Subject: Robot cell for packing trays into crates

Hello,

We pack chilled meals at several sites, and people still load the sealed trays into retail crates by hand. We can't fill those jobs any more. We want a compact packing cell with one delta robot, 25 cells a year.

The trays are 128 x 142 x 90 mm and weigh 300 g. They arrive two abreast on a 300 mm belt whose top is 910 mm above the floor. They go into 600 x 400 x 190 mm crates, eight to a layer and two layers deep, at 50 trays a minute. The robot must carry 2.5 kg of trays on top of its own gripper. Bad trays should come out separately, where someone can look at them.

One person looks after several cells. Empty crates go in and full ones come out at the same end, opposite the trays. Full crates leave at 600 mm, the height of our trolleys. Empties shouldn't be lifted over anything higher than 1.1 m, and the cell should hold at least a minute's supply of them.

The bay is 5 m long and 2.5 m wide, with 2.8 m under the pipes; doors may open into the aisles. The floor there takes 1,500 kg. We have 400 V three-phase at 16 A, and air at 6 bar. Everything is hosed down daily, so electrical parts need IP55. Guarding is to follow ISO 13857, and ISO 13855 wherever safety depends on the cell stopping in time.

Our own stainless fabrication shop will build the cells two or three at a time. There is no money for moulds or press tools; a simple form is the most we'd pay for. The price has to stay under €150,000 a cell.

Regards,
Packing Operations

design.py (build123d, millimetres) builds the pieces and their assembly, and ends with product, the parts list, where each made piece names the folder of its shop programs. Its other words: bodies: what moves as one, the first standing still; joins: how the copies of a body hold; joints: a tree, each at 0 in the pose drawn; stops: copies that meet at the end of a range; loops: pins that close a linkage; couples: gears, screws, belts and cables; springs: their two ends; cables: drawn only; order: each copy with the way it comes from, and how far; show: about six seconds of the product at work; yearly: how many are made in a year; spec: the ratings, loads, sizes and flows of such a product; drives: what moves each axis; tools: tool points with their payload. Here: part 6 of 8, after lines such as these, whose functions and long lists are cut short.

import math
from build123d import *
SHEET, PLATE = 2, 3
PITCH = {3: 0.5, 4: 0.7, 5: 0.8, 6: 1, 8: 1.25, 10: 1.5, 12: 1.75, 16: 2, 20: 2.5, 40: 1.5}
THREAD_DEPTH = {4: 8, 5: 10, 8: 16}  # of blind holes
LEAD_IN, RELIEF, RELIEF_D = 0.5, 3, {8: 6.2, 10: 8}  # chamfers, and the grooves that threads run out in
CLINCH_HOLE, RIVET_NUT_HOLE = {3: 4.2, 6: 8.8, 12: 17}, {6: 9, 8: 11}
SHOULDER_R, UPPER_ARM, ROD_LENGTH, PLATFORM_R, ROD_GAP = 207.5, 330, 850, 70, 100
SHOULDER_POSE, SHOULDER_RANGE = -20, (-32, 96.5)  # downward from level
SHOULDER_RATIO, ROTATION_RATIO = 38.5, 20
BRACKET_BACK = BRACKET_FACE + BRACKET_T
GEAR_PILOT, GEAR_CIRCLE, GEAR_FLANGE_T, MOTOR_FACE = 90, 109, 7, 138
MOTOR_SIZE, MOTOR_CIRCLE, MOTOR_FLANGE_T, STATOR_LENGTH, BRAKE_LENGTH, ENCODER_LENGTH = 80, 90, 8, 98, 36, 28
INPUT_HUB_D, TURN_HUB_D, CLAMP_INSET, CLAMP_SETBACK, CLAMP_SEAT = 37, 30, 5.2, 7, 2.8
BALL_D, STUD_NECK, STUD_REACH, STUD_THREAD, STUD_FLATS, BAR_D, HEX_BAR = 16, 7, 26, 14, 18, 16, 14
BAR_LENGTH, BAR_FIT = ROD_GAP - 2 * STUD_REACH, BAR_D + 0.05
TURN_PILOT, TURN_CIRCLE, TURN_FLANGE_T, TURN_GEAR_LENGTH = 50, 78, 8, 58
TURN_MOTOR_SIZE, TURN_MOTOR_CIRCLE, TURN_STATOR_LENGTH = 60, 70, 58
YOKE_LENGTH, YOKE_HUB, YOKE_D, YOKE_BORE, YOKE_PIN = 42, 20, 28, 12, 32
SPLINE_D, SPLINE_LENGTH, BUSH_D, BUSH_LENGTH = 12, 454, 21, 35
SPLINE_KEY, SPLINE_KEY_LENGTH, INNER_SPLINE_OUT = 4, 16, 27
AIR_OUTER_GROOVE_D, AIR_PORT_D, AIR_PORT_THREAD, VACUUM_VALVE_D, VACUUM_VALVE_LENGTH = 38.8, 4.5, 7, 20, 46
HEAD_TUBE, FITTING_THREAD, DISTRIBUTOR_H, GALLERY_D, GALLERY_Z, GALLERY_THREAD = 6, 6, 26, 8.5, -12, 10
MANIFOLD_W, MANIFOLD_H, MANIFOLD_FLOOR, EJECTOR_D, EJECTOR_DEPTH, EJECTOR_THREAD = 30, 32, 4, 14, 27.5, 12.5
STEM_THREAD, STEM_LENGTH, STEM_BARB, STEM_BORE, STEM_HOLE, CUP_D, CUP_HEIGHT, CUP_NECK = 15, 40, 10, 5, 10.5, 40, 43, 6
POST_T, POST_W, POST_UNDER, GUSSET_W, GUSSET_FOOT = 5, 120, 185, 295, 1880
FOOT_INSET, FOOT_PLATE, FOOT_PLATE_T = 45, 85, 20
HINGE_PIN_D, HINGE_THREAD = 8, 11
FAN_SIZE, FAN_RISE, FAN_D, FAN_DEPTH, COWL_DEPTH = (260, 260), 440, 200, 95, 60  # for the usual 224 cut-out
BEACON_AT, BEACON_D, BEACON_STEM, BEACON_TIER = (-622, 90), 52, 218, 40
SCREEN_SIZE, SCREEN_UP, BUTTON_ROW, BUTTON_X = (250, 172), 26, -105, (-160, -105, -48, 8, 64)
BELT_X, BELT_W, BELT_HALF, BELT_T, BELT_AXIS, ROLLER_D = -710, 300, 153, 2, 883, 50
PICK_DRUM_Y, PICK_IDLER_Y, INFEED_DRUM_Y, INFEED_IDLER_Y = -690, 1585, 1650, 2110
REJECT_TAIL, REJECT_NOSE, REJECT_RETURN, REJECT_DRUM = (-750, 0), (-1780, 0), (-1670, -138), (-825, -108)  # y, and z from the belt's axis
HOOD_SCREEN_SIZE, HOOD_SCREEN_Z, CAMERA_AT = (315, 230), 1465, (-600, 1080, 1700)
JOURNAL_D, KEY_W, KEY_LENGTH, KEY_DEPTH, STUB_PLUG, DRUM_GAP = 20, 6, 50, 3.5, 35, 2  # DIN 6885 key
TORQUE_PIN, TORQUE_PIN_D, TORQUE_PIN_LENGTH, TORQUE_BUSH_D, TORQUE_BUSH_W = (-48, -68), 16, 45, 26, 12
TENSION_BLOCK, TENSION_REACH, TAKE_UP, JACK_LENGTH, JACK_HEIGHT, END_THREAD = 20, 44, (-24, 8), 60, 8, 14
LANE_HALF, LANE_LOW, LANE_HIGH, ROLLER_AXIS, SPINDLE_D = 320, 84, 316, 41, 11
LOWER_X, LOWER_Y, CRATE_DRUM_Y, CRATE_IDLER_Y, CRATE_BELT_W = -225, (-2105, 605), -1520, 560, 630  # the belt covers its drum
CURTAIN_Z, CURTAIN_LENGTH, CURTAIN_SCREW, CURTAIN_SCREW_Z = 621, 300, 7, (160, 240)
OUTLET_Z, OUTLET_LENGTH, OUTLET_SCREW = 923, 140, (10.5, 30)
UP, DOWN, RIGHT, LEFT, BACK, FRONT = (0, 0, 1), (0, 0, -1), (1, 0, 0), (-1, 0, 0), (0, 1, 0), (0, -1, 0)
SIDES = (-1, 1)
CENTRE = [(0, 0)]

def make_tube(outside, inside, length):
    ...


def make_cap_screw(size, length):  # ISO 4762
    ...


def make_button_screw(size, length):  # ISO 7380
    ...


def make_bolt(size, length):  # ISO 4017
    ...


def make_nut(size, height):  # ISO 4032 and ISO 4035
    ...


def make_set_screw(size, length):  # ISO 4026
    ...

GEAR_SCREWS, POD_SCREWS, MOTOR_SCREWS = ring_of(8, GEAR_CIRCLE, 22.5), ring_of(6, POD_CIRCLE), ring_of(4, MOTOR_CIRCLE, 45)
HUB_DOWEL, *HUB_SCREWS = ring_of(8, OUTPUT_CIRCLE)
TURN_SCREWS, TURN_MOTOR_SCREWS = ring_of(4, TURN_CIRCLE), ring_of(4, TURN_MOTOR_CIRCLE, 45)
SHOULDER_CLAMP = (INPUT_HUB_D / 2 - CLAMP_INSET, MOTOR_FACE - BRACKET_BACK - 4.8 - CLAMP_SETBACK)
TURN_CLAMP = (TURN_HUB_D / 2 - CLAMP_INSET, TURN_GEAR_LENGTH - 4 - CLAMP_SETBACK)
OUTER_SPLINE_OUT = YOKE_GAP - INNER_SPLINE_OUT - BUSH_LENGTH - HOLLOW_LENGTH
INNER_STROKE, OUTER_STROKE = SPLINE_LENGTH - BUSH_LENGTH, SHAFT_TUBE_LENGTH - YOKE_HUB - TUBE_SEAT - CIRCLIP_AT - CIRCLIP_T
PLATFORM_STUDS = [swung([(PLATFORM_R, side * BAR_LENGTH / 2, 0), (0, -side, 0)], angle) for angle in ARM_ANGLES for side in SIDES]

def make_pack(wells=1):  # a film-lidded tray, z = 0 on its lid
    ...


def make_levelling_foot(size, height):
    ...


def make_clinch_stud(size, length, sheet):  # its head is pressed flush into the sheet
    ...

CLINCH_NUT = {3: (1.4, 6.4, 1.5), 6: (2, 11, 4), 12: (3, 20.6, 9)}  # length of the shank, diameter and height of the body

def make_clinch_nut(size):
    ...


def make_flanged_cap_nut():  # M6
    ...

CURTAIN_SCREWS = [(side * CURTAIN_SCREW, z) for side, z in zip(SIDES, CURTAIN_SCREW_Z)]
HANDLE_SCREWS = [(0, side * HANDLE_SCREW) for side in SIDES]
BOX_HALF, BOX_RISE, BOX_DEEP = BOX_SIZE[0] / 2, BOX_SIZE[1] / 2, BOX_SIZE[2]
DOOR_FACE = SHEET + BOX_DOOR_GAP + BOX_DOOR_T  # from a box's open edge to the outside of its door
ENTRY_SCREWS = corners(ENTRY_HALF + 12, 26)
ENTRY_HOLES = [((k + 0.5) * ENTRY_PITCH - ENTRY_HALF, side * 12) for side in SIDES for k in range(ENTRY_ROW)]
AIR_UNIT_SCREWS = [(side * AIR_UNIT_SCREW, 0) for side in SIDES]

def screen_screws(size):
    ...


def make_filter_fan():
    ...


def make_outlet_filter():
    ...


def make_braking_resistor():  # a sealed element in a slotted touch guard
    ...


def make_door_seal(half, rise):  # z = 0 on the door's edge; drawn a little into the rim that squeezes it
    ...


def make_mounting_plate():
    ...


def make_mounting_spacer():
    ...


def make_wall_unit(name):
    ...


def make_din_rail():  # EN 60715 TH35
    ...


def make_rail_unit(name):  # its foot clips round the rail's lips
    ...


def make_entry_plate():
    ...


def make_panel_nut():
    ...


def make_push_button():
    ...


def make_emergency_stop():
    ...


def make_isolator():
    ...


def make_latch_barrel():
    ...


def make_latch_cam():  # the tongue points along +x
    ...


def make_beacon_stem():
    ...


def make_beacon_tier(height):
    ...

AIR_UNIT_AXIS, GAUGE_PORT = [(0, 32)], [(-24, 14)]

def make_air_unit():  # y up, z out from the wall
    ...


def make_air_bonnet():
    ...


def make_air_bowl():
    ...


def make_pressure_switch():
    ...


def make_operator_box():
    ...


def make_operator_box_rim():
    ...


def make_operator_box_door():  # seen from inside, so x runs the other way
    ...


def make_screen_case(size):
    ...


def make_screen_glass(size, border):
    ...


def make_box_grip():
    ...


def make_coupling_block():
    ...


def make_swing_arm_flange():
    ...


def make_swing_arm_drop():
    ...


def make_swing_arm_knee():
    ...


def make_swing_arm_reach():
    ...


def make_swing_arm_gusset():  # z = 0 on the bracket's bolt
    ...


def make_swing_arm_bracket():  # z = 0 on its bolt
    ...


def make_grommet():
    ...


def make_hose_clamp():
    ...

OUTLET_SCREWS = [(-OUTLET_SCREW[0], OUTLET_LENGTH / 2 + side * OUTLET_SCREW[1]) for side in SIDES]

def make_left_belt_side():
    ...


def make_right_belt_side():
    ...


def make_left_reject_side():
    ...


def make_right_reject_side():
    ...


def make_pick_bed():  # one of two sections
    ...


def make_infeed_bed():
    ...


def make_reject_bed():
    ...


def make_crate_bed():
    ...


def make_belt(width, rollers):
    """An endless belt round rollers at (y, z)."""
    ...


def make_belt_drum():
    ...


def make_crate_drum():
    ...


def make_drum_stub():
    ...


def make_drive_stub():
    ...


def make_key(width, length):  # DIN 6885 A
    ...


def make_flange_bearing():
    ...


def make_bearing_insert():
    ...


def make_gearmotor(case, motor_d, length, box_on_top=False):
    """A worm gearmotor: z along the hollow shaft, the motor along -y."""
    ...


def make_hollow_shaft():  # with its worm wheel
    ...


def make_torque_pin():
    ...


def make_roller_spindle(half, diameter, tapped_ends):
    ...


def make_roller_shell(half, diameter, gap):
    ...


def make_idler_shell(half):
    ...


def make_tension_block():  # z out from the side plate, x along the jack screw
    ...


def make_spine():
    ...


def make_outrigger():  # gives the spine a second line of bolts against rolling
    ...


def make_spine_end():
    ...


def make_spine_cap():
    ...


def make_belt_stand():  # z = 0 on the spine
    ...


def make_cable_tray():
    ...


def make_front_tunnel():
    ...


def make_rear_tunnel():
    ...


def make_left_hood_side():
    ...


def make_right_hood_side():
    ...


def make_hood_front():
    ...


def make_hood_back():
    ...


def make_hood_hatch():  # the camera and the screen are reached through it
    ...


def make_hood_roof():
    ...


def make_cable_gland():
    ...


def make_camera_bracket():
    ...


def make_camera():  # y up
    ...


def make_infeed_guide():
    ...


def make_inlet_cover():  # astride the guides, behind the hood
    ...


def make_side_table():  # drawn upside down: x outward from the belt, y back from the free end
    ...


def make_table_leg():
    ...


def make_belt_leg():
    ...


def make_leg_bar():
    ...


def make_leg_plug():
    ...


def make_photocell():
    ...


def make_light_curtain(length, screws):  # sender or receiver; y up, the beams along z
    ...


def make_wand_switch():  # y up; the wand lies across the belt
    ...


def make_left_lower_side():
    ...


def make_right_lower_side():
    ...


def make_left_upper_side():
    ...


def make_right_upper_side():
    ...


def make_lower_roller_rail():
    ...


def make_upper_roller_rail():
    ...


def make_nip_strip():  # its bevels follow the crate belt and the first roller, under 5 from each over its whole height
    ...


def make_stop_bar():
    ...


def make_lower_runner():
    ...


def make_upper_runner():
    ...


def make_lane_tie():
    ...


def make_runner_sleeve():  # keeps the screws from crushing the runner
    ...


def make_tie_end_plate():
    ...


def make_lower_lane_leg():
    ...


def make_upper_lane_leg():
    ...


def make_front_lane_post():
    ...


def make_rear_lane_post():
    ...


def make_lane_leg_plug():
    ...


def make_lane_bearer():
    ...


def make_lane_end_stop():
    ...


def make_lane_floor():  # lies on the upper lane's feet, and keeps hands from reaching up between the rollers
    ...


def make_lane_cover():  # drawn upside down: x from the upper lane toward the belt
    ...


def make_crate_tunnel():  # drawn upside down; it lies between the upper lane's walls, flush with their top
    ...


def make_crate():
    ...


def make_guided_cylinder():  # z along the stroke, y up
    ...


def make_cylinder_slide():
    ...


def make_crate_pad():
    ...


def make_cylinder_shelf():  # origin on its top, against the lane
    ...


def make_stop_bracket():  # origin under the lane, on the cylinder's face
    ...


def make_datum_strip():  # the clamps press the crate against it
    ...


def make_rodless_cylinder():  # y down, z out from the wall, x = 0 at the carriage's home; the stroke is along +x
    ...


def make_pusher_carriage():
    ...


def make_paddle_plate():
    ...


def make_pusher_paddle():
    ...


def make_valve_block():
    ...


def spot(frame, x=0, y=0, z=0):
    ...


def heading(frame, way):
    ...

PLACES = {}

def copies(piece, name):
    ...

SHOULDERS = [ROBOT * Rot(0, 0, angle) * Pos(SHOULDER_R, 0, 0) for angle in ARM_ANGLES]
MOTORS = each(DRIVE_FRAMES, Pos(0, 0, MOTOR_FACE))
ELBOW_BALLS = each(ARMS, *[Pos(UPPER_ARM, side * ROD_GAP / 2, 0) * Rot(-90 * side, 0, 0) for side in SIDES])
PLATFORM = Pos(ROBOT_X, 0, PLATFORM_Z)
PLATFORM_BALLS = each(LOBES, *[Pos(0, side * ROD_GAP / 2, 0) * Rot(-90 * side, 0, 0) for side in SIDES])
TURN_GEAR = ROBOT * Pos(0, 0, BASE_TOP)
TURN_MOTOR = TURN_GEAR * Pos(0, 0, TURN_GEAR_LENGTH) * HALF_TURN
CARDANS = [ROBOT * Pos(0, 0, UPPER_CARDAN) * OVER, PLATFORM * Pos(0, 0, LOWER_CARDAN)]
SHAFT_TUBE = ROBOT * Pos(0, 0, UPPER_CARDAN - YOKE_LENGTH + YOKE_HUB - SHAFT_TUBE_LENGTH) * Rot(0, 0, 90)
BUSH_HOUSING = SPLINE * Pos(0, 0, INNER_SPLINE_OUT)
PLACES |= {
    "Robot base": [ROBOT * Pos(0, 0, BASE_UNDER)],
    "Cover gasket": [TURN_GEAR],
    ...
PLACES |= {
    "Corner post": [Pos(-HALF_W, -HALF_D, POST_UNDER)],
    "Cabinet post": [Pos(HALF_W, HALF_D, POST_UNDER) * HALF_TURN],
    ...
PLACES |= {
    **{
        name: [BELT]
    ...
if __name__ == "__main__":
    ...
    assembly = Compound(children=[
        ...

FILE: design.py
        *copies(make_hose_clamp(), "Hose clamp"),  # Hose clamp
        *copies(make_clinch_stud(8, 35, SHEET), "Mounting stud"),  # Mounting stud
        *copies(make_mounting_spacer(), "Mounting spacer"),  # Mounting spacer
        *copies(make_mounting_plate(), "Mounting plate"),  # Mounting plate
        *copies(make_nut(8, 6.8), "Mounting nut"),  # Mounting nut
        *copies(make_clinch_stud(6, 18, SHEET), "Earth stud"),  # Earth stud
        *copies(make_nut(6, 5.2), "Earth nut"),  # Earth nut
        *copies(make_clinch_stud(6, 20, POST_T), "Frame earth stud"),  # Frame earth stud
        *copies(make_nut(6, 5.2), "Frame earth nut"),  # Frame earth nut
        *copies(make_wall_unit("Servo drive"), "Servo drive"),  # Servo drive
        *copies(make_wall_unit("Inverter"), "Inverter"),  # Inverter
        *copies(make_wall_unit("Mains filter"), "Mains filter"),  # Mains filter
        *copies(make_cap_screw(5, 10), "Drive screw"),  # Drive screw
        *copies(make_braking_resistor(), "Braking resistor"),  # Braking resistor
        *copies(make_clinch_stud(6, 18, SHEET), "Resistor stud"),  # Resistor stud
        *copies(make_flanged_cap_nut(), "Resistor cap nut"),  # Resistor cap nut
        *copies(make_cable_gland(), "Resistor gland"),  # Resistor gland
        *copies(make_nut(16, 8), "Resistor gland nut"),  # Resistor gland nut
        *copies(make_outlet_filter(), "Outlet filter"),  # Outlet filter
        *copies(make_filter_fan(), "Filter fan"),  # Filter fan
        *copies(make_button_screw(4, 8), "Filter screw"),  # Filter screw
        *copies(make_din_rail(), "DIN rail"),  # DIN rail
        *copies(make_cap_screw(5, 8), "DIN rail screw"),  # DIN rail screw
        *copies(make_rail_unit("Drive breaker"), "Drive breaker"),  # Drive breaker
        *copies(make_rail_unit("Supply breaker"), "Supply breaker"),  # Supply breaker
        *copies(make_rail_unit("Contactor"), "Contactor"),  # Contactor
        *copies(make_rail_unit("Power supply"), "Power supply"),  # Power supply
        *copies(make_rail_unit("Fuse module"), "Fuse module"),  # Fuse module
        *copies(make_rail_unit("Safety controller"), "Safety controller"),  # Safety controller
        *copies(make_rail_unit("Machine controller"), "Machine controller"),  # Machine controller
        *copies(make_rail_unit("Remote IO"), "Remote IO"),  # Remote IO
        *copies(make_rail_unit("Terminal strip"), "Terminal strip"),  # Terminal strip
        *copies(make_entry_plate(), "Cable entry plate"),  # Cable entry plate
        *copies(make_button_screw(4, 8), "Entry plate screw"),  # Entry plate screw
        *copies(make_isolator(), "Isolator"),  # Isolator
        *copies(make_latch_barrel(), "Latch barrel"),  # Latch barrel
        *copies(make_latch_cam(), "Latch cam"),  # Latch cam
        *copies(make_panel_nut(), "Latch nut"),  # Latch nut
        *copies(make_panel_nut(), "Panel nut"),  # Panel nut
        *copies(make_beacon_stem(), "Beacon stem"),  # Beacon stem
        *copies(make_beacon_tier(BEACON_TIER), "Blue lamp"),  # Blue lamp
        *copies(make_beacon_tier(BEACON_TIER), "Green lamp"),  # Green lamp
        *copies(make_beacon_tier(BEACON_TIER), "Amber lamp"),  # Amber lamp
        *copies(make_beacon_tier(BEACON_TIER), "Red lamp"),  # Red lamp
        *copies(make_beacon_tier(14), "Beacon cap"),  # Beacon cap
        *copies(make_air_unit(), "Air unit"),  # Air unit
        *copies(make_air_bonnet(), "Air regulator bonnet"),  # Air regulator bonnet
        *copies(make_air_bowl(), "Air filter bowl"),  # Air filter bowl
        *copies(make_pressure_switch(), "Pressure switch"),  # Pressure switch
        *copies(make_button_screw(6, 12), "Air unit screw"),  # Air unit screw
        *copies(make_operator_box(), "Operator box"),  # Operator box
        *copies(make_operator_box_rim(), "Operator box rim"),  # Operator box rim
        *copies(make_operator_box_door(), "Operator box door"),  # Operator box door
        *copies(make_door_seal(BOX_HALF, BOX_RISE), "Operator box seal"),  # Operator box seal
        *copies(make_screen_case(SCREEN_SIZE), "Operator screen"),  # Operator screen
        *copies(make_screen_glass(SCREEN_SIZE, 36), "Operator screen glass"),  # Operator screen glass
        *copies(make_button_screw(4, 8), "Operator screen screw"),  # Operator screen screw
        *copies(make_push_button(), "Push button"),  # Push button
        *copies(make_emergency_stop(), "Emergency stop button"),  # Emergency stop button
        *copies(make_push_button(), "Reset button"),  # Reset button
        *copies(make_panel_nut(), "Button nut"),  # Button nut
        *copies(make_box_grip(), "Box grip"),  # Box grip
        *copies(make_button_screw(6, 12), "Grip screw"),  # Grip screw
        *copies(make_coupling_block(), "Coupling block"),  # Coupling block
        *copies(make_swing_arm_flange(), "Swing arm flange"),  # Swing arm flange
        *copies(make_bolt(8, 45), "Coupling bolt"),  # Coupling bolt
        *copies(make_nut(8, 6.8), "Coupling nut"),  # Coupling nut
        *copies(make_swing_arm_drop(), "Swing arm drop"),  # Swing arm drop
        *copies(make_swing_arm_knee(), "Swing arm knee"),  # Swing arm knee
        *copies(make_swing_arm_reach(), "Swing arm reach"),  # Swing arm reach
        *copies(make_swing_arm_bracket(), "Swing arm bracket"),  # Swing arm bracket
        *copies(make_swing_arm_gusset(), "Swing arm gusset"),  # Swing arm gusset
        *copies(make_clinch_stud(8, 20, POST_T), "Swing arm stud"),  # Swing arm stud
        *copies(make_nut(8, 6.8), "Swing arm nut"),  # Swing arm nut
        *copies(make_grommet(), "Swing arm grommet"),  # Swing arm grommet
        *copies(make_left_belt_side(), "Left belt side"),  # Left belt side
        *copies(make_right_belt_side(), "Right belt side"),  # Right belt side
        *copies(make_left_reject_side(), "Left reject side"),  # Left reject side
        *copies(make_right_reject_side(), "Right reject side"),  # Right reject side
        *copies(make_pick_bed(), "Pick bed"),  # Pick bed
        *copies(make_infeed_bed(), "Infeed bed"),  # Infeed bed
        *copies(make_reject_bed(), "Reject bed"),  # Reject bed
        *copies(make_crate_bed(), "Crate bed"),  # Crate bed
        *copies(make_belt(BELT_W, [(PICK_DRUM_Y, 0), (PICK_IDLER_Y, 0)]), "Pick belt"),  # Pick belt
        *copies(make_belt(BELT_W, [(INFEED_DRUM_Y, 0), (INFEED_IDLER_Y, 0)]), "Infeed belt"),  # Infeed belt
        *copies(make_belt(BELT_W, [REJECT_TAIL, REJECT_NOSE, REJECT_RETURN, REJECT_DRUM]), "Reject belt"),  # Reject belt
        *copies(make_belt(CRATE_BELT_W, [(CRATE_DRUM_Y, 0), (CRATE_IDLER_Y, 0)]), "Crate belt"),  # Crate belt
        *copies(make_belt_drum(), "Belt drum"),  # Belt drum
        *copies(make_crate_drum(), "Crate drum"),  # Crate drum
        *copies(make_drum_stub(), "Drum stub"),  # Drum stub
        *copies(make_drive_stub(), "Drive stub"),  # Drive stub
        *copies(make_key(KEY_W, KEY_LENGTH), "Drum key"),  # Drum key
        *copies(make_flange_bearing(), "Flange bearing"),  # Flange bearing
        *copies(make_bearing_insert(), "Flange bearing insert"),  # Flange bearing insert
        *copies(make_set_screw(5, 5), "Bearing set screw"),  # Bearing set screw
        *copies(make_clinch_stud(8, 25, PLATE), "Bearing stud"),  # Bearing stud
        *copies(make_nut(8, 6.8), "Bearing nut"),  # Bearing nut
        *copies(make_gearmotor(110, 116, 390), "Belt gearmotor"),  # Belt gearmotor
        *copies(make_hollow_shaft(), "Belt gearmotor shaft"),  # Belt gearmotor shaft
        *copies(make_gearmotor(110, 116, 390, box_on_top=True), "Infeed gearmotor"),  # Infeed gearmotor
        *copies(make_hollow_shaft(), "Infeed gearmotor shaft"),  # Infeed gearmotor shaft
        *copies(make_gearmotor(96, 110, 290), "Crate gearmotor"),  # Crate gearmotor
        *copies(make_hollow_shaft(), "Crate gearmotor shaft"),  # Crate gearmotor shaft
        *copies(make_torque_pin(), "Torque pin"),  # Torque pin
        *copies(make_tube(TORQUE_BUSH_D + 0.4, TORQUE_PIN_D - 0.4, TORQUE_BUSH_W), "Torque bush"),  # Torque bush
        *copies(make_tube(28, 9, PLATE), "Shaft washer"),  # Shaft washer
        *copies(make_bolt(8, 16), "Shaft bolt with thread lock"),  # Shaft bolt with thread lock
        *copies(make_roller_spindle(BELT_HALF, JOURNAL_D, True), "Belt idler spindle"),  # Belt idler spindle
        *copies(make_idler_shell(BELT_HALF), "Belt idler"),  # Belt idler
        *copies(make_roller_spindle(LANE_HALF, JOURNAL_D, True), "Crate idler spindle"),  # Crate idler spindle
        *copies(make_idler_shell(LANE_HALF), "Crate idler"),  # Crate idler
        *copies(make_cap_screw(8, 16), "Idler screw with thread lock"),  # Idler screw with thread lock
        *copies(make_tension_block(), "Tension block"),  # Tension block
        *copies(make_bolt(8, JACK_LENGTH), "Tension screw"),  # Tension screw
        *copies(make_nut(8, 4), "Tension lock nut"),  # Tension lock nut
        *copies(make_spine(), "Spine"),  # Spine
        *copies(make_spine_end(), "Spine end"),  # Spine end
        *copies(make_spine_cap(), "Spine cap"),  # Spine cap
        *copies(make_outrigger(), "Outrigger"),  # Outrigger
        *copies(make_belt_stand(), "Belt stand"),  # Belt stand
        *copies(make_button_screw(6, 12), "Stand screw"),  # Stand screw
        *copies(make_clinch_nut(6), "Sheet nut"),  # Sheet nut
        *copies(make_tube(RIVET_NUT_HOLE[8], 8, 14), "Rivet nut"),  # Rivet nut
        *copies(make_cap_screw(8, 20), "Conveyor screw"),  # Conveyor screw
        *copies(make_clinch_stud(8, 25, PLATE), "Lane stud"),  # Lane stud
        *copies(make_nut(8, 6.8), "Lane nut"),  # Lane nut
        *copies(make_cable_tray(), "Cable tray"),  # Cable tray
        *copies(make_front_tunnel(), "Front tunnel"),  # Front tunnel
        *copies(make_rear_tunnel(), "Rear tunnel"),  # Rear tunnel
        *copies(make_button_screw(6, 10), "Tunnel screw"),  # Tunnel screw
        *copies(make_left_hood_side(), "Left hood side"),  # Left hood side
        *copies(make_right_hood_side(), "Right hood side"),  # Right hood side
        *copies(make_hood_front(), "Hood front"),  # Hood front
        *copies(make_hood_back(), "Hood back"),  # Hood back
        *copies(make_hood_roof(), "Hood roof"),  # Hood roof
        *copies(make_hood_hatch(), "Hood hatch"),  # Hood hatch
        *copies(make_button_screw(6, 10), "Hatch screw"),  # Hatch screw
        *copies(make_button_screw(6, 10), "Hood screw"),  # Hood screw
        *copies(make_cable_gland(), "Hood gland"),  # Hood gland
        *copies(make_nut(16, 8), "Gland nut"),  # Gland nut
        *copies(make_screen_case(HOOD_SCREEN_SIZE), "Hood screen"),  # Hood screen
        *copies(make_screen_glass(HOOD_SCREEN_SIZE, 22), "Hood screen glass"),  # Hood screen glass
        *copies(make_button_screw(4, 8), "Hood screen screw"),  # Hood screen screw
        *copies(make_camera_bracket(), "Camera bracket"),  # Camera bracket
        *copies(make_camera(), "Camera"),  # Camera
        *copies(make_button_screw(4, 8), "Camera screw"),  # Camera screw
        *copies(make_infeed_guide(), "Infeed guide"),  # Infeed guide
        *copies(make_button_screw(6, 12), "Guide screw"),  # Guide screw
        *copies(make_inlet_cover(), "Inlet cover"),  # Inlet cover
        *copies(make_button_screw(4, 6), "Inlet cover screw"),  # Inlet cover screw
        *copies(make_side_table(), "Side table"),  # Side table
        *copies(make_table_leg(), "Table leg"),  # Table leg
        *copies(make_belt_leg(), "Belt leg"),  # Belt leg
        *copies(make_leg_bar(), "Leg bar"),  # Leg bar
        *copies(make_leg_plug(), "Leg plug"),  # Leg plug
        *copies(make_nut(16, 8), "Conveyor foot nut"),  # Conveyor foot nut
        *copies(make_levelling_foot(16, 190), "Conveyor foot"),  # Conveyor foot
        *copies(make_photocell(), "Photocell"),  # Photocell
        *copies(make_wand_switch(), "Wand switch"),  # Wand switch
        *copies(make_cap_screw(3, 16), "Sensor screw"),  # Sensor screw
        *copies(make_light_curtain(CURTAIN_LENGTH, CURTAIN_SCREWS), "Light curtain"),  # Light curtain
        *copies(make_light_curtain(OUTLET_LENGTH, OUTLET_SCREWS), "Outlet curtain"),  # Outlet curtain
        *copies(make_cap_screw(3, 16), "Curtain screw"),  # Curtain screw
        *copies(make_clinch_nut(3), "Curtain nut"),  # Curtain nut
        *copies(make_emergency_stop(), "Infeed emergency stop"),  # Infeed emergency stop
        *copies(make_panel_nut(), "Infeed stop nut"),  # Infeed stop nut
        *copies(make_left_lower_side(), "Left lower side"),  # Left lower side
        *copies(make_right_lower_side(), "Right lower side"),  # Right lower side
        *copies(make_left_upper_side(), "Left upper side"),  # Left upper side
        *copies(make_right_upper_side(), "Right upper side"),  # Right upper side
        *copies(make_lower_roller_rail(), "Lower roller rail"),  # Lower roller rail
        *copies(make_upper_roller_rail(), "Upper roller rail"),  # Upper roller rail
        *copies(make_roller_spindle(LANE_HALF - 0.5, SPINDLE_D, False), "Roller spindle"),  # Roller spindle
        *copies(make_roller_shell(LANE_HALF - 0.5, SPINDLE_D, 8), "Gravity roller"),  # Gravity roller
        *copies(make_button_screw(5, 8), "Rail screw"),  # Rail screw
        *copies(make_nip_strip(), "Nip strip"),  # Nip strip
        *copies(make_stop_bar(), "Stop bar"),  # Stop bar
        *copies(make_button_screw(6, 12), "Stop bar screw"),  # Stop bar screw
        *copies(make_lower_runner(), "Lower runner"),  # Lower runner
        *copies(make_upper_runner(), "Upper runner"),  # Upper runner
        *copies(make_lane_tie(), "Lane tie"),  # Lane tie
        *copies(make_tie_end_plate(), "Tie end plate"),  # Tie end plate
        *copies(make_runner_sleeve(), "Runner sleeve"),  # Runner sleeve
        *copies(make_button_screw(5, 40), "Runner screw"),  # Runner screw
        *copies(make_lower_lane_leg(), "Lower lane leg"),  # Lower lane leg
        *copies(make_upper_lane_leg(), "Upper lane leg"),  # Upper lane leg
        *copies(make_lane_leg_plug(), "Lane leg plug"),  # Lane leg plug
        *copies(make_lane_bearer(), "Lane bearer"),  # Lane bearer
        *copies(make_front_lane_post(), "Front lane post"),  # Front lane post
        *copies(make_rear_lane_post(), "Rear lane post"),  # Rear lane post
        *copies(make_lane_end_stop(), "Lane end stop"),  # Lane end stop
        *copies(make_lane_floor(), "Lane floor"),  # Lane floor
        *copies(make_lane_cover(), "Lane cover"),  # Lane cover
        *copies(make_button_screw(6, 10), "Lane cover screw"),  # Lane cover screw
        *copies(make_crate_tunnel(), "Crate tunnel"),  # Crate tunnel
        *copies(make_button_screw(6, 10), "Crate tunnel screw"),  # Crate tunnel screw
        *copies(make_guided_cylinder(), "Guided cylinder"),  # Guided cylinder
        *copies(make_cylinder_slide(), "Cylinder slide"),  # Cylinder slide
        *copies(make_button_screw(6, 12), "Cylinder screw"),  # Cylinder screw
        *copies(make_crate_pad(), "Crate pad"),  # Crate pad
        *copies(make_cap_screw(6, 20), "Pad screw"),  # Pad screw
        *copies(make_cylinder_shelf(), "Cylinder shelf"),  # Cylinder shelf
        *copies(make_stop_bracket(), "Stop bracket"),  # Stop bracket
        *copies(make_datum_strip(), "Datum strip"),  # Datum strip
        *copies(make_cap_screw(5, 16), "Datum screw"),  # Datum screw
        *copies(make_rodless_cylinder(), "Rodless cylinder"),  # Rodless cylinder
        *copies(make_pusher_carriage(), "Pusher carriage"),  # Pusher carriage
        *copies(make_button_screw(6, 12), "Pusher screw"),  # Pusher screw
        *copies(make_paddle_plate(), "Paddle plate"),  # Paddle plate
        *copies(make_pusher_paddle(), "Pusher paddle"),  # Pusher paddle
        *copies(make_button_screw(6, 16), "Paddle screw with thread lock"),  # Paddle screw with thread lock
        *copies(make_valve_block(), "Valve block"),  # Valve block
        *copies(make_tube(RIVET_NUT_HOLE[6], 6, 14), "Valve rivet nut"),  # Valve rivet nut
        *copies(make_cap_screw(6, 20), "Valve screw"),  # Valve screw
        *copies(make_crate(), "Crate"),  # Crate
        *copies(make_pack(), "Pack"),  # Pack
        *copies(make_pack(wells=2), "Lifted pack"),  # Lifted pack
    ])


# ---------------------------------------------------------------- the product
STAINLESS, ALUMINIUM, ACETAL, EPDM = "stainless steel 304", "aluminium 6061-T6", "acetal (POM)", "rubber EPDM"
HARD_STAINLESS = "stainless steel 420"


def made(folder, material=STAINLESS, finish="stainless steel", **more):
    return {"folder": folder, "material": material, "finish": finish, **more}


def bought(name, finish="stainless steel", **more):
    return {"bought": name, "finish": finish, **more}


def thread(size, start, end, male=False, pitch=None):
    return {"male": male, "d": size, "pitch": pitch or PITCH[size], "from": list(start), "to": list(end)}


def threads(size, centres, z0, z1, male=False):
    return [thread(size, (u, v, z0), (u, v, z1), male) for u, v in centres]


def every(*names):
    """All copies of these pieces; a copy's or a group's own name stands for itself."""
    return [copy for n in names for copy in ([f"{n}-{k + 1}" for k in range(len(PLACES[n]))] if n in PLACES else [n])]


def place_of(copy):
    name, _, number = copy.rpartition("-")
    return PLACES[name][int(number) - 1]


def share(k, count, *names):
    """The copies that belong to the k-th of count like assemblies."""
    return [copy for n in names for copy in every(n)[k * len(PLACES[n]) // count : (k + 1) * len(PLACES[n]) // count]]


def joined(how, first, second):
    """Joins the copies of two pieces in turn, the more numerous shared out among the fewer."""
    a, b = every(first), every(second)
    count = max(len(a), len(b))
    return [[a[k * len(a) // count], b[k * len(b) // count], how] for k in range(count)]


def put(what, way=None, travel=60, **more):
    step = {"put": every(what) if isinstance(what, str) else every(*what), **more}
    return {**step, "from": list(way), "travel": travel} if way else step


def fit(what, travel=60, way=UP):
    """Steps that bring each copy in along its own axis; those that come the same way share a step."""
    ways = {}
    for copy in every(what) if isinstance(what, str) else every(*what):
        ways.setdefault(tuple(heading(place_of(copy), way)), []).append(copy)
    return [put(names, along, travel) for along, names in ways.items()]


def reach_in(what, travel, inward=0, aside=(0, 0, 0), way=UP):
    """One step a copy, for places that are reached round a corner: from the cell's middle, or from the side."""
    steps = []
    for copy in every(what) if isinstance(what, str) else every(*what):
        last = [travel * v for v in heading(place_of(copy), way)]
        before = [aside[0], aside[1] - math.copysign(inward, place_of(copy).position.Y), aside[2]]
        steps.append(put(copy, path=[last, before] if any(before) else [last]))
    return steps


def group(name, *steps):
    return {"group": name, "steps": list(steps)}


def clinch(*sheets):
    """Steps that press the studs and nuts into these sheets; studs and rivet nuts go in from behind."""
    fitted = [copy for copy, host, how in JOINS if host in sheets and how != "weld"]
    nuts = [copy for copy in fitted if "self-clinching nut" in PIECES[copy.rpartition("-")[0]]["bought"]]
    return [*fit([copy for copy in fitted if copy not in nuts], way=DOWN), *fit(nuts, 20)]


def clinched(sheet):
    """A loose sheet goes through the insertion press before anything is welded to it."""
    return group(sheet, put(sheet), *clinch(sheet))


def joint(name, kind, fixed, moves, frame, axis, span=None, **more):
    entry = {"name": name, "type": kind, "on": fixed, "moves": moves, "at": spot(frame), "axis": heading(frame, axis)}
    return {**entry, **({"range": span} if span else {}), **more}


PIECES, BODIES, JOINS, JOINTS, LOOPS, COUPLES, STOPS, DRIVES = {}, {"frame": []}, [], [], [], [], [], []


# The robot
ANODISED, HEAD_GREY = "aluminium", "dark grey paint"
SHOULDER_GEAR = "planetary gearbox 38.5:1, size 90, flange output on its own bearings, 300 N m peak"
SHOULDER_SERVO = "AC servo motor 400 V 1 kW, 3.18 N m, 3000 rpm, with 24 V brake 3.8 N m and absolute encoder"
ROTATION_GEAR = "low-backlash planetary gearbox 20:1, size 60, sealed"
ROTATION_SERVO = "AC servo motor 400 V 200 W, 0.64 N m at 3000 rpm, 0.32 N m at 6000 rpm, with absolute encoder"
CARDAN = "stainless universal joint on needle bearings, bore 12"
INNER_SPLINE = "preloaded stainless ball spline 12 x 473, sealed nut 21 x 35, ends machined"
OUTER_SPLINE = "preloaded stainless ball spline 20 x 420, hollow shaft, sealed nut 32 x 60, ends machined"
TUBE_TIE = {"name": "three-loop cable tie 5 wide", "finish": "blue plastic", "material": "PA6", "grams": 1, "flexible": True}
PIECES |= {
    "Robot base": made("robot_base"),
    "Cover gasket": made("cover_gasket", EPDM, "black rubber"),
    "Robot cover": made("robot_cover"),
    "Cable pipe": made("cable_pipe"),
    "Motor cap": made("motor_cap"),
    "Motor cap lid": made("motor_cap_lid"),
    "Cover screw": bought("ISO7380 M5x12"),
    "Cable sleeve": bought("cable sleeve 28 x 34", "black rubber", material=EPDM, grams=8),
    "Arm buffer": bought(
        "rubber buffer 20 x 6 with M5 stud", "black rubber", material="rubber NBR", grams=6, threads=threads(5, CENTRE, 0, -8, True)
    ),
    "Gearbox bracket": made("gearbox_bracket", ALUMINIUM, ANODISED),
    "Bracket dowel": bought("ISO2338 6x20"),
    "Diamond pin": bought("diamond locating pin 6 x 20", material=STAINLESS, grams=4),
    "Bracket screw": bought("ISO4762 M8x35"),
    "Shoulder gearbox": bought(
        SHOULDER_GEAR, grams=2100,
        threads=threads(6, MOTOR_SCREWS, MOTOR_FACE - BRACKET_BACK, MOTOR_FACE - BRACKET_BACK - 14) + [
            thread(8, (MOTOR_SIZE / 2, *SHOULDER_CLAMP), (MOTOR_SIZE / 2 - 12, *SHOULDER_CLAMP))
        ]
    ),
    "Shoulder output bearing": bought(SHOULDER_GEAR, grams=130),
    "Shoulder output": bought(SHOULDER_GEAR, grams=1100, threads=threads(6, HUB_SCREWS, 0, 15)),
    "Shoulder input hub": bought(
        SHOULDER_GEAR, grams=200, threads=[thread(4, *[(x, SHOULDER_CLAMP[0], 43 - CLAMP_SETBACK) for x in (-0.75, -8)])]
    ),
    "Shoulder shaft seal": bought("radial shaft seal 63 x 90 x 10", "black rubber", material="rubber FKM", grams=35),
    "Gearbox screw": bought("ISO4762 M5x16"),
    "Shoulder stator": bought(SHOULDER_SERVO, "black paint", grams=1900),
    "Shoulder rotor": bought(SHOULDER_SERVO, grams=850),
    "Shoulder brake": bought(SHOULDER_SERVO, "dark grey paint", grams=750),
    "Shoulder encoder": bought(SHOULDER_SERVO, "black plastic", grams=150),
    "Motor screw": bought("ISO4762 M6x20"),
    "Pod seal": bought("ORING 130x2", "black rubber"),
    "Pod ring": made("pod_ring"),
    "Pod tube": made("pod_tube"),
    "Pod end": made("pod_end"),
    "Pod screw": bought("ISO4762 M4x30"),
    "Arm hub": made("arm_hub", ALUMINIUM, ANODISED),
    "Hub dowel": bought("ISO2338 6x20"),
    "Hub screw": bought("ISO4762 M6x25"),
    "Hub cap": bought("ribbed rubber plug 64", "black rubber", material=EPDM, grams=14),
    "Arm tube": made("arm_tube", ALUMINIUM, ANODISED),
    "Arm pin": bought("ISO2338 6x50"),
    "Elbow": made("elbow", ALUMINIUM, ANODISED),
    "Ball bar": made(
        "ball_bar",
        threads=[thread(8, (0, 0, side * BAR_LENGTH / 2), (0, 0, side * (BAR_LENGTH / 2 - THREAD_DEPTH[8]))) for side in SIDES]
    ),
    "Ball stud": made(
        "ball_stud", HARD_STAINLESS, threads=threads(8, CENTRE, -STUD_REACH - RELIEF, -STUD_REACH - STUD_THREAD, True)
    ),
    "Rod": bought("roll-wrapped high-modulus carbon fibre tube 16 x 2 x 650", "dark grey plastic", material="carbon fibre", grams=92),
    "Rod socket": made("rod_socket", ALUMINIUM, ANODISED),
    "Socket liner": bought("ball socket liner 16, food grade", "white plastic", material=ACETAL, grams=2, flexible=True),
    "Spring pin": made("spring_pin"),
    "Rod spring": bought(
        "stainless extension spring 1.6 x 10, free length 80, 50 N as fitted", material="stainless spring steel 301", grams=17
    ),
    "Arm tie": bought(**TUBE_TIE),
    "Rod tie": bought(**TUBE_TIE),
    "Rotation gearbox": bought(
        ROTATION_GEAR, grams=650,
        threads=threads(4, TURN_MOTOR_SCREWS, TURN_GEAR_LENGTH, TURN_GEAR_LENGTH - 10) + [
            thread(8, (TURN_MOTOR_SIZE / 2, *TURN_CLAMP), (TURN_MOTOR_SIZE / 2 - 12, *TURN_CLAMP))
        ]
    ),
    "Rotation output": bought(ROTATION_GEAR, grams=230),
    "Rotation input hub": bought(
        ROTATION_GEAR, grams=90, threads=[thread(4, *[(x, TURN_CLAMP[0], 28 - CLAMP_SETBACK) for x in (-0.75, -8)])]
    ),
    "Rotation gearbox screw": bought("ISO4762 M5x16"),
    "Rotation stator": bought(ROTATION_SERVO, "black paint", grams=620),
    "Rotation rotor": bought(ROTATION_SERVO, grams=260),
    "Rotation encoder": bought(ROTATION_SERVO, "black plastic", grams=100),
    "Clamping screw": bought("ISO4762 M4x8"),
    "Access plug": bought("ISO7380 M8x8"),
    "Rotation motor screw": bought("ISO4762 M4x16"),
    "Cardan yoke": bought(CARDAN, material=STAINLESS, grams=85),
    "Cardan cross": bought(CARDAN, material=STAINLESS, grams=20),
    "Yoke pin": bought("ISO2338 4x28"),
    "Tube pin": bought("ISO2338 4x35"),
    "Shaft tube": made("shaft_tube", ALUMINIUM, ANODISED),
    "Outer spline bush": bought(OUTER_SPLINE, grams=200),
    "Spline wiper": bought("rod wiper seal 20 x 32 x 7, 25 N drag", "black rubber", material="rubber NBR", grams=5),
    "Hollow spline": bought(OUTER_SPLINE, grams=510),
    "Spline circlip": bought("circlip DIN 471 20 x 1.2", material="stainless spring steel 301", grams=1.5, flexible=True),
    "Bush housing": made("bush_housing"),
    "Spline bush": bought(INNER_SPLINE, grams=50),
    "Spline key": bought("parallel key DIN 6885 A 4 x 4 x 16", grams=2),
    "Spline shaft": bought(INNER_SPLINE, grams=410, threads=threads(5, CENTRE, SPLINE_LENGTH, SPLINE_LENGTH - THREAD_DEPTH[5])),
    "Stop washer": made("stop_washer"),
    "Stop washer screw": bought("ISO7380 M5x10"),
    "Platform": made(
        "platform", ALUMINIUM, ANODISED,
        threads=[thread(8, mouth, Vector(mouth) + Vector(way) * THREAD_DEPTH[8]) for mouth, way in PLATFORM_STUDS]
    ),
    "Tool bearing outer ring": bought("BEARING 6004"),
    "Tool bearing inner ring": bought("BEARING 6004"),
    "Air ring": made("air_ring", ALUMINIUM, ANODISED),
    "Air ring seal": bought("ORING 20x2", "black rubber"),
    "Air ring outer seal": bought("ORING 38x2", "black rubber"),
    "Vacuum valve": bought(
        "screw-in 3/2 solenoid valve 24 V 2 W, 6 bar, 450 l/min, 10 ms, IP67", "aluminium", grams=55,
        threads=threads(8, CENTRE, 0, -FITTING_THREAD, True) + threads(8, CENTRE, VACUUM_VALVE_LENGTH, VACUUM_VALVE_LENGTH - 8)
    ),
    "Air fitting": bought("push-in fitting M8 for 8 mm tube", grams=12, threads=threads(8, CENTRE, 0, -FITTING_THREAD, True)),
    "Bearing cap": made("bearing_cap"),
    "Bearing cap screw": bought("ISO7380 M4x10"),
    "Tool flange": made("tool_flange"),
    "Head dowel": bought("ISO2338 5x14"),
    "Head seal": bought("ORING 16x2", "black rubber"),
    "Head hub": made("head_hub", ALUMINIUM, HEAD_GREY),
    "Head arch": made("head_arch", ALUMINIUM, HEAD_GREY),
    "Head pad": made("head_pad", ALUMINIUM, HEAD_GREY),
    "Head screw": bought("ISO4762 M5x50"),
    "Head manifold": made("head_manifold", ACETAL, "#38383c plastic"),
    "Manifold fitting": bought("push-in fitting M10 for 6 mm tube", grams=10, threads=threads(10, CENTRE, 0, -FITTING_THREAD, True)),
    "Gallery plug": bought("ISO4026 M10x8"),  # on thread sealant
    "Manifold washer": bought("ISO7089 M5"),
    "Manifold screw": bought("ISO4762 M5x40"),
    "Air distributor": bought(
        "push-in swivel fitting M8 with four outlets for 6 mm tube", "#38383c plastic", grams=22,
        threads=threads(8, CENTRE, 0, -FITTING_THREAD, True)
    ),
    "Vacuum ejector": bought(
        "vacuum ejector cartridge with silencer and O-rings, nozzle 0.5, port M10, 6 bar", "#38383c plastic", material=ALUMINIUM,
        grams=14, threads=threads(10, CENTRE, -EJECTOR_DEPTH, EJECTOR_THREAD - EJECTOR_DEPTH)
    ),
    "Cup stem": made("cup_stem", ALUMINIUM, ANODISED, threads=threads(10, CENTRE, RELIEF, STEM_THREAD, True)),
    "Suction cup": bought("bellows suction cup 40", "#a8474f plastic", material="silicone", grams=12),
}

# Each shoulder has its whole range; the controller also keeps the head inside its working space and off the guards
for k in range(3):
    n = k + 1
    arm_pieces = ("Shoulder output", "Arm hub", "Hub dowel", "Hub screw", "Hub cap", "Arm tube", "Arm pin", "Elbow", "Ball bar")
    BODIES[f"upper arm {n}"] = share(k, 3, *arm_pieces) + share(k, 6, "Ball stud")
    BODIES[f"shoulder rotor {n}"] = share(k, 3, "Shoulder rotor", "Shoulder input hub") + share(k, 4, "Clamping screw")
    JOINTS += [
        joint(f"shoulder {n}", "hinge", "frame", f"upper arm {n}", SHOULDERS[k], BACK, [a - SHOULDER_POSE for a in SHOULDER_RANGE]),
        joint(f"shoulder rotor {n}", "hinge", "frame", f"shoulder rotor {n}", MOTORS[k], UP),
    ]
    gears = share(k, 3, "Shoulder input hub", "Shoulder output")
    COUPLES += [
        {"follows": f"shoulder rotor {n}", "drive": f"shoulder {n}", "ratio": SHOULDER_RATIO, "between": gears, "unit": True}
    ]
    servo = share(k, 3, "Shoulder stator", "Shoulder rotor")
    DRIVES += [{"joint": f"shoulder {n}", "by": servo, "rated": 115, "peak": 300, "speed": 467, "brake": True}]
BALL_RANGE, CARDAN_RANGE = {"tilt": [-42, 42], "lean": [-42, 42], "turn": [-130, 130]}, [-45, 45]
TELESCOPE_RANGE, OUTER_RANGE = [-INNER_SPLINE_OUT, INNER_STROKE - INNER_SPLINE_OUT], [-OUTER_SPLINE_OUT, OUTER_STROKE - OUTER_SPLINE_OUT]
for k in range(6):
    rod = f"rod {k + 1}"
    BODIES[rod] = share(k, 6, "Rod", "Rod socket", "Socket liner", "Spring pin")
    JOINTS += [joint(f"elbow {k + 1}", "ball", f"upper arm {k // 2 + 1}", rod, ELBOW_BALLS[k], UP, BALL_RANGE)]
    if k:
        LOOPS += [
            {"type": "ball", "between": [rod, "platform"], "at": spot(PLATFORM_BALLS[k]), "axis": heading(PLATFORM_BALLS[k], UP)}
        ]
BODIES["upper arm 2"] += every("Arm tie")
BODIES["rod 3"] += every("Rod tie")
BODIES |= {
    "platform": every(
        "Platform", "Tool bearing outer ring", "Air ring", "Air ring seal", "Air ring outer seal", "Vacuum valve", "Air fitting",
        "Bearing cap", "Bearing cap screw"
    ) + share(1, 2, "Ball stud"),
    "head": every(
        "Tool flange", "Tool bearing inner ring", "Cardan yoke-3", "Yoke pin-2", "Head dowel", "Head seal", "Head hub", "Head arch",
        "Head pad", "Head screw", "Head manifold", "Manifold fitting", "Gallery plug", "Manifold washer", "Manifold screw",
        "Air distributor", "Vacuum ejector", "Cup stem", "Suction cup"
    ),
    "rotation rotor": every("Rotation rotor", "Rotation input hub", "Clamping screw-4"),
    "rotation output": every("Rotation output", "Cardan yoke-1", "Yoke pin-1"),
    "upper cross": ["Cardan cross-1"],
    "shaft tube": every("Cardan yoke-2", "Tube pin", "Shaft tube", "Outer spline bush", "Spline wiper", "Spline key-1"),
    "hollow spline": every("Hollow spline", "Spline circlip", "Bush housing", "Spline bush", "Spline key-2", "Spline key-3"),
    "spline shaft": every("Spline shaft", "Stop washer", "Stop washer screw", "Cardan yoke-4", "Yoke pin-3"),
    "lower cross": ["Cardan cross-2"],
}
JOINTS += [
    joint("platform ball", "ball", "rod 1", "platform", PLATFORM_BALLS[0], UP, BALL_RANGE),
    joint("rotation", "hinge", "frame", "rotation output", TURN_GEAR, UP, [-180, 180]),
    joint("rotation rotor", "hinge", "frame", "rotation rotor", TURN_MOTOR, UP),
    joint("upper cardan a", "hinge", "rotation output", "upper cross", CARDANS[0], RIGHT, CARDAN_RANGE),
    joint("upper cardan b", "hinge", "upper cross", "shaft tube", CARDANS[0], BACK, CARDAN_RANGE),
    joint(
        "outer telescope", "slide", "shaft tube", "hollow spline", SHAFT_TUBE, DOWN, OUTER_RANGE,
        holds_by=every("Spline wiper", "Hollow spline")
    ),
    joint("telescope", "slide", "hollow spline", "spline shaft", BUSH_HOUSING, DOWN, TELESCOPE_RANGE),
    joint("lower cardan", "hinge", "spline shaft", "lower cross", CARDANS[1], BACK, CARDAN_RANGE),
    joint("tool bearing", "hinge", "platform", "head", PLATFORM, UP),
]
LOOPS += [{"between": ["lower cross", "head"], "at": spot(CARDANS[1], side * YOKE_D / 2), "axis": RIGHT} for side in SIDES]
STOPS += [
    {"joint": "outer telescope", "at": OUTER_RANGE[0], "between": every("Hollow spline", "Cardan yoke-2")},
    {"joint": "outer telescope", "at": OUTER_RANGE[1], "between": every("Spline circlip", "Outer spline bush")},
    {"joint": "telescope", "at": TELESCOPE_RANGE[0], "between": every("Cardan yoke-4", "Bush housing")},
    {"joint": "telescope", "at": TELESCOPE_RANGE[1], "between": every("Stop washer", "Spline bush")},
]
COUPLES += [
    {
        "follows": "rotation rotor", "drive": "rotation", "ratio": ROTATION_RATIO,
        "between": every("Rotation input hub", "Rotation output"), "unit": True
    }
]
DRIVES += [{"joint": "rotation", "by": every("Rotation stator", "Rotation rotor"), "rated": 6, "peak": 18, "speed": 1800}]
SPRINGS = [
    {"copy": copy, "from": [f"rod {k // 4 * 2 + 1}", spot(place)], "to": [f"rod {k // 4 * 2 + 2}", spot(place, z=ROD_GAP)]}
    for k, (copy, place) in enumerate(zip(every("Rod spring"), PLACES["Rod spring"]))
]
# The robot's screws and ball studs go in with thread lock, and the rotation gearbox is bedded on flange sealant
JOINS += [
    *joined("weld", "Cable pipe", "Robot cover"),  # all welds are TIG
    *joined("weld", "Motor cap", "Robot cover"),
    *joined("weld", "Motor cap lid", "Motor cap"),
    *joined("weld", "Pod tube", "Pod ring"),
    *joined("weld", "Pod end", "Pod tube"),
    *joined("press", "Cable sleeve", "Robot base"),
    *joined("press", "Bracket dowel", "Gearbox bracket"),  # dowels (m6) and keys (P9) go in with retaining compound, drawn at size
    *joined("press", "Diamond pin", "Gearbox bracket"),
    *joined("press", "Shoulder shaft seal", "Gearbox bracket"),
    *joined("clamp", "Shoulder input hub", "Shoulder rotor"),
    *joined("clamp", "Rotation input hub", "Rotation rotor"),
    *joined("press", "Hub dowel", "Shoulder output"),
    *joined("press", "Hub cap", "Arm hub"),
    *joined("glue", "Arm tube", "Arm hub"),
    *joined("press", "Arm pin", "Arm hub"),
    *joined("glue", "Elbow", "Arm tube"),
    *joined("press", "Ball bar", "Elbow"),
    *joined("glue", "Rod socket", "Rod"),
    *joined("press", "Socket liner", "Rod socket"),
    *joined("press", "Spring pin", "Rod socket"),
    *joined("clamp", "Arm tie", "Arm tube-2"),
    *joined("clamp", "Rod tie", "Rod-3"),
    *[[f"Yoke pin-{pin}", f"Cardan yoke-{yoke}", "press"] for pin, yoke in ((1, 1), (2, 3), (3, 4))],
    *joined("press", "Tube pin", "Cardan yoke-2"),
    *joined("press", "Outer spline bush", "Shaft tube"),
    *joined("press", "Spline wiper", "Shaft tube"),
    *joined("press", "Hollow spline", "Bush housing"),
    *joined("press", "Spline bush", "Bush housing"),
    *[[key, sleeve, "press"] for key, sleeve in zip(every("Spline key"), every("Shaft tube", "Bush housing", "Bush housing"))],
    *joined("snap", "Spline circlip", "Hollow spline"),
    *joined("press", "Tool bearing inner ring", "Tool flange"),
    *joined("press", "Head dowel", "Tool flange"),
    *joined("weld", "Head arch", "Head hub"),
    *joined("weld", "Head pad", "Head arch"),
    *joined("press", "Suction cup", "Cup stem"),
]


# The enclosure and its controls
CLINCH_GRADE = "hardened 400-series stainless, for stainless sheet to HRB 92"


def clinch_stud(size, length, sheet):
    name, grams = f"self-clinching flush stud M{size}x{length}, {CLINCH_GRADE}", round(size**2 * length / 170)
    return {"name": name, "material": HARD_STAINLESS, "grams": grams, "threads": threads(size, CENTRE, 0, length - sheet, True)}


def clinch_nut(size):
    length, _, height = CLINCH_NUT[size]
    name, grams = f"self-clinching nut M{size}, {CLINCH_GRADE}", round(size**3 / 100, 1)
    return {"name": name, "material": HARD_STAINLESS, "grams": grams, "threads": threads(size, CENTRE, -length, height)}


def bowl_thread(side, male=False):
    return thread(36, *[(0, side * y, AIR_UNIT_AXIS[0][1]) for y in (42, 30)], male, 1.5)


DOME_BOLT = {
    "name": "hygienic dome head bolt M12x25", "material": STAINLESS, "grams": 50, "threads": threads(12, CENTRE, 0, -25, True)
}
CAP_NUT = {"name": "hygienic flanged cap nut M6", "material": STAINLESS, "grams": 9, "threads": threads(6, CENTRE, 0, 11)}
PANE_WASHER = {"name": "large washer ISO 7093 M6", "material": STAINLESS, "grams": 3}
RIVET_NUT = {"name": "flush rivet nut M6", "material": STAINLESS, "grams": 4, "threads": threads(6, CENTRE, 4, 14)}
PANEL_THREAD = [thread(22, (0, 0, 0), (0, 0, -DOOR_FACE), True, 1)]
PANEL_NUT = {"name": "panel nut M22x1", "material": STAINLESS, "grams": 10, "threads": [thread(22, (0, 0, 0), (0, 0, 5), pitch=1)]}
LATCH = "stainless quarter-turn latch with double-bit key insert"
DOOR_SEAL = "self-adhesive EPDM foam edge seal"
STACK_LIGHT = "LED stack light 24 V 4 W, four tiers on a stem"
AIR_SERVICE = "filter regulator G1/2, 6 bar, with 24 V dump valve and pressure switch"
SMALL_SCREEN = "touchscreen 8 inch, 24 V, Ethernet"
PIECES |= {
    "Corner post": made("corner_post"),
    "Cabinet post": made("cabinet_post"),
    "Opposite post": made("opposite_post"),
    "Foot plate": made("foot_plate", threads=threads(20, CENTRE, 0, FOOT_PLATE_T)),
    "Main foot": bought(
        "stainless levelling foot M20 with floor tab", material=STAINLESS, grams=1400, threads=threads(20, CENTRE, 42, 235, True)
    ),
    "Foot lock nut": bought("ISO4035 M20"),
    "End fascia": made("end_fascia"),
    "Side fascia": made("side_fascia"),
    "Name plate": made("name_plate", finish="chrome"),
    "Fascia bolt": bought(**DOME_BOLT),
    "Fascia nut": bought(**clinch_nut(12)),
    "Cross beam": made("cross_beam"),
    "Beam end plate": made("beam_end_plate"),
    "Beam bolt": bought(**DOME_BOLT),
    "Beam nut": bought(**clinch_nut(12)),
    "Skirt": made("skirt"),
    "Door sill": made("door_sill"),
    "Window rail": made("window_rail"),
    "Rear window rail": made("rear_window_rail"),
    "Front panel": made("front_panel"),
    "Rear panel": made("rear_panel"),
    "Front stile": made("front_stile"),
    "Rear stile": made("rear_stile"),
    "Pusher beam": made("pusher_beam"),
    "Rear filler": made("rear_filler"),
    "Panel screw": bought("ISO7380 M6x12"),
    "Panel clinch nut": bought(**clinch_nut(6)),
    "Mullion": made("mullion"),
    "Bridge beam": made("bridge_beam"),
    "Bridge tie": made("bridge_tie"),
    "Side stub": made("side_stub"),
    "End stub": made("end_stub"),
    "Mount pad": made("mount_pad"),
    "Robot bolt": bought("ISO4017 M16x40"),
    "Robot washer": bought("ISO7089 M16"),
    "Lifting eye": made("lifting_eye"),
    "Roof rivet nut": bought(**RIVET_NUT),
    "Roof pane": made("roof_pane", "PC", "clear"),
    "Roof washer": bought(**PANE_WASHER),
    "Roof screw": bought("ISO7380 M6x20"),
    "Elbow dome": made("elbow_dome", "PC", "clear"),
    "Dome washer": bought(**PANE_WASHER),
    "Dome screw": bought("ISO7380 M6x16"),
    "Dome cap nut": bought(**CAP_NUT),
    "Front pane": made("front_pane", "PC", "clear"),
    "Infill pane": made("infill_pane", "PC", "clear"),
    "Pane washer": bought(**PANE_WASHER),
    "Glazing screw": bought("ISO7380 M6x25"),
    "Glazing cap nut": bought(**CAP_NUT),
    "Pane cleat": made("pane_cleat"),
    "Cleat nut": bought(**clinch_nut(6)),
    "Cleat screw": bought("ISO7380 M6x16"),
    "Rear pane": made("rear_pane", "PC", "clear"),
    "Frame stud": bought(**clinch_stud(6, 20, POST_T)),
    "Frame cap nut": bought(**CAP_NUT),
    "Guard door": made("guard_door"),
    "Door pane": made("door_pane", "PC", "clear"),
    "Door stud": bought(**clinch_stud(6, 18, SHEET)),
    "Door cap nut": bought(**CAP_NUT),
    "Fixed hinge leaf": bought(
        "stainless weld-on hinge leaf 40, tapped", material=STAINLESS, grams=50,
        threads=[thread(6, (0, 0, 0), (0, HINGE_THREAD + 3, 0))]
    ),
    "Moving hinge leaf": bought("stainless weld-on hinge leaf 40, bore 8", material=STAINLESS, grams=36),
    "Hinge pin": bought(
        "stainless shoulder screw 8 x 40, M6, with locking patch", material=STAINLESS, grams=22,
        threads=threads(6, CENTRE, 0, -HINGE_THREAD, True)
    ),
    "Door handle": bought(
        "guard door pull handle 136", "black plastic", material="PA6-GF30", grams=150, threads=threads(6, HANDLE_SCREWS, 0, 14)
    ),
    "Lock target": bought("coded armature for magnetic guard lock", grams=300),
    "Handle screw": bought("ISO4762 M6x20"),
    "Guard lock": bought("magnetic guard lock switch 24 V 600 N, two safety channels", "black plastic", grams=900),
    "Cabinet": made("cabinet"),
    "Cabinet floor": made("cabinet_floor"),
    "Cabinet rim": made("cabinet_rim"),
    "Cabinet door": made("cabinet_door"),
    "Cabinet door seal": bought(DOOR_SEAL, "black rubber", material="foam", grams=30),
    "Cabinet spacer": made("cabinet_spacer"),
    "Sealing washer": bought("bonded sealing washer M10 x 25, stainless with EPDM face", material=STAINLESS, grams=4),
    "Cabinet bolt": bought("ISO4017 M10x25"),
    "Cabinet nut": bought("ISO4032 M10"),
    "Hose spigot": bought(
        "bulkhead hose spigot 40, M40x1.5", material=STAINLESS, grams=170, threads=threads(40, CENTRE, 0, 10, True)
    ),
    "Spigot nut": bought("lock nut M40x1.5", material=STAINLESS, grams=22, threads=threads(40, CENTRE, 0, 5)),
    "Cable hose": bought("protective cable hose, bore 40", "grey rubber", material=EPDM, grams=180),
    "Hose clamp": bought("worm drive hose clip 40-50", grams=20),
    "Mounting stud": bought(**clinch_stud(8, 35, SHEET)),
    "Mounting spacer": made("mounting_spacer"),
    "Mounting plate": made("mounting_plate"),
    "Mounting nut": bought("ISO4032 M8"),
    "Earth stud": bought(**clinch_stud(6, 18, SHEET)),
    "Earth nut": bought("ISO4032 M6"),
    "Frame earth stud": bought(**clinch_stud(6, 20, POST_T)),
    "Frame earth nut": bought("ISO4032 M6"),
    "Servo drive": bought(
        "servo drive 400 V 1 kW, 9.6 A peak, EtherCAT, safe torque off, brake output, DC link terminals", "black plastic", grams=2100
    ),
    "Inverter": bought("frequency inverter 400 V 0.4 kW, EtherCAT, safe torque off", "black plastic", grams=1500),
    "Mains filter": bought("three-phase mains filter 400 V 25 A", grams=1100),
    "Drive screw": bought("ISO4762 M5x10"),
    "Braking resistor": bought("braking resistor 75 ohm 300 W with thermal cut-out, IP65, in a touch guard", "aluminium", grams=1400),
    "Resistor stud": bought(**clinch_stud(6, 18, SHEET)),
    "Resistor cap nut": bought(**CAP_NUT),
    "Resistor gland": bought("GLAND M16", "grey plastic"),
    "Resistor gland nut": bought("ISO4035 M16x1.5"),
    "Outlet filter": bought(
        "outlet filter for a 224 cut-out, with hose-proof cowl, IP55", grams=1500, threads=threads(4, screen_screws(FAN_SIZE), 0, 8)
    ),
    "Filter fan": bought(
        "filter fan 24 V 12 W, 180 m3/h free blowing, for a 224 cut-out, with hose-proof cowl, IP55", grams=2600,
        threads=threads(4, screen_screws(FAN_SIZE), 0, 8)
    ),
    "Filter screw": bought("ISO7380 M4x8"),
    "DIN rail": bought("DIN rail TH35 x 7.5 x 500", "zinc steel", grams=175),
    "DIN rail screw": bought("ISO4762 M5x8"),
    "Drive breaker": bought("three-pole circuit breaker 400 V 16 A", "light grey plastic", grams=350),
    "Supply breaker": bought("three-pole circuit breaker 400 V 4 A", "light grey plastic", grams=350),
    "Contactor": bought("safety contactor 400 V 18 A, 24 V coil with suppressor", "grey plastic", grams=500),
    "Power supply": bought("power supply 400 V to 24 V 20 A", "aluminium", grams=1000),
    "Fuse module": bought("electronic fuse module 24 V, four channels of 4 A", "light grey plastic", grams=140),
    "Safety controller": bought("two-channel safety controller 24 V, 20 inputs, 4 outputs, with muting", "yellow plastic", grams=300),
    "Machine controller": bought("logic and motion controller 24 V, EtherCAT", "black plastic", grams=650),
    "Remote IO": bought("input and output block 24 V, 32 inputs and 16 outputs", "black plastic", grams=450),
    "Terminal strip": bought("spring terminal blocks 2.5 mm2 with earth terminals, 80 ways", "grey plastic", grams=1200),
    "Cable entry plate": bought(
        f"cable gland plate, {len(ENTRY_HOLES)} grommets with strain relief, IP65", "grey plastic", grams=290,
        threads=threads(4, ENTRY_SCREWS, 0, 10)
    ),
    "Entry plate screw": bought("ISO7380 M4x8"),
    "Isolator": bought("mains isolator switch 400 V 25 A, lockable", "red plastic", grams=200, threads=PANEL_THREAD),
    "Latch barrel": bought(LATCH, grams=60, threads=PANEL_THREAD),
    "Latch cam": bought(LATCH, grams=50),
    "Latch nut": bought(**PANEL_NUT),
    "Panel nut": bought(**PANEL_NUT),
    "Beacon stem": bought(STACK_LIGHT, grams=300, threads=PANEL_THREAD),
    "Blue lamp": bought(STACK_LIGHT, "#2028c8 plastic", grams=50),
    "Green lamp": bought(STACK_LIGHT, "#30e040 plastic", grams=50),
    "Amber lamp": bought(STACK_LIGHT, "#f4f4b8 plastic", grams=50),
    "Red lamp": bought(STACK_LIGHT, "#d81818 plastic", grams=50),
    "Beacon cap": bought(STACK_LIGHT, grams=20),
    "Air unit": bought(
        AIR_SERVICE, "grey paint", grams=700,
        threads=[*threads(6, AIR_UNIT_SCREWS, 0, 12), *threads(10, GAUGE_PORT, 62, 52), bowl_thread(1), bowl_thread(-1)]
    ),
    "Air regulator bonnet": bought(AIR_SERVICE, "black plastic", grams=150, threads=[bowl_thread(1, True)]),
    "Air filter bowl": bought(AIR_SERVICE, "black plastic", grams=150, threads=[bowl_thread(-1, True)]),
    "Pressure switch": bought(AIR_SERVICE, "#58c060 plastic", grams=60, threads=threads(10, GAUGE_PORT, 62, 54, True)),
    "Air unit screw": bought("ISO7380 M6x12"),
    "Operator box": made("operator_box"),
    "Operator box rim": made("operator_box_rim"),
    "Operator box door": made("operator_box_door"),
    "Operator box seal": bought(DOOR_SEAL, "black rubber", material="foam", grams=12),
    "Operator screen": bought(SMALL_SCREEN, "#606064 plastic", grams=1100, threads=threads(4, screen_screws(SCREEN_SIZE), 0, 8)),
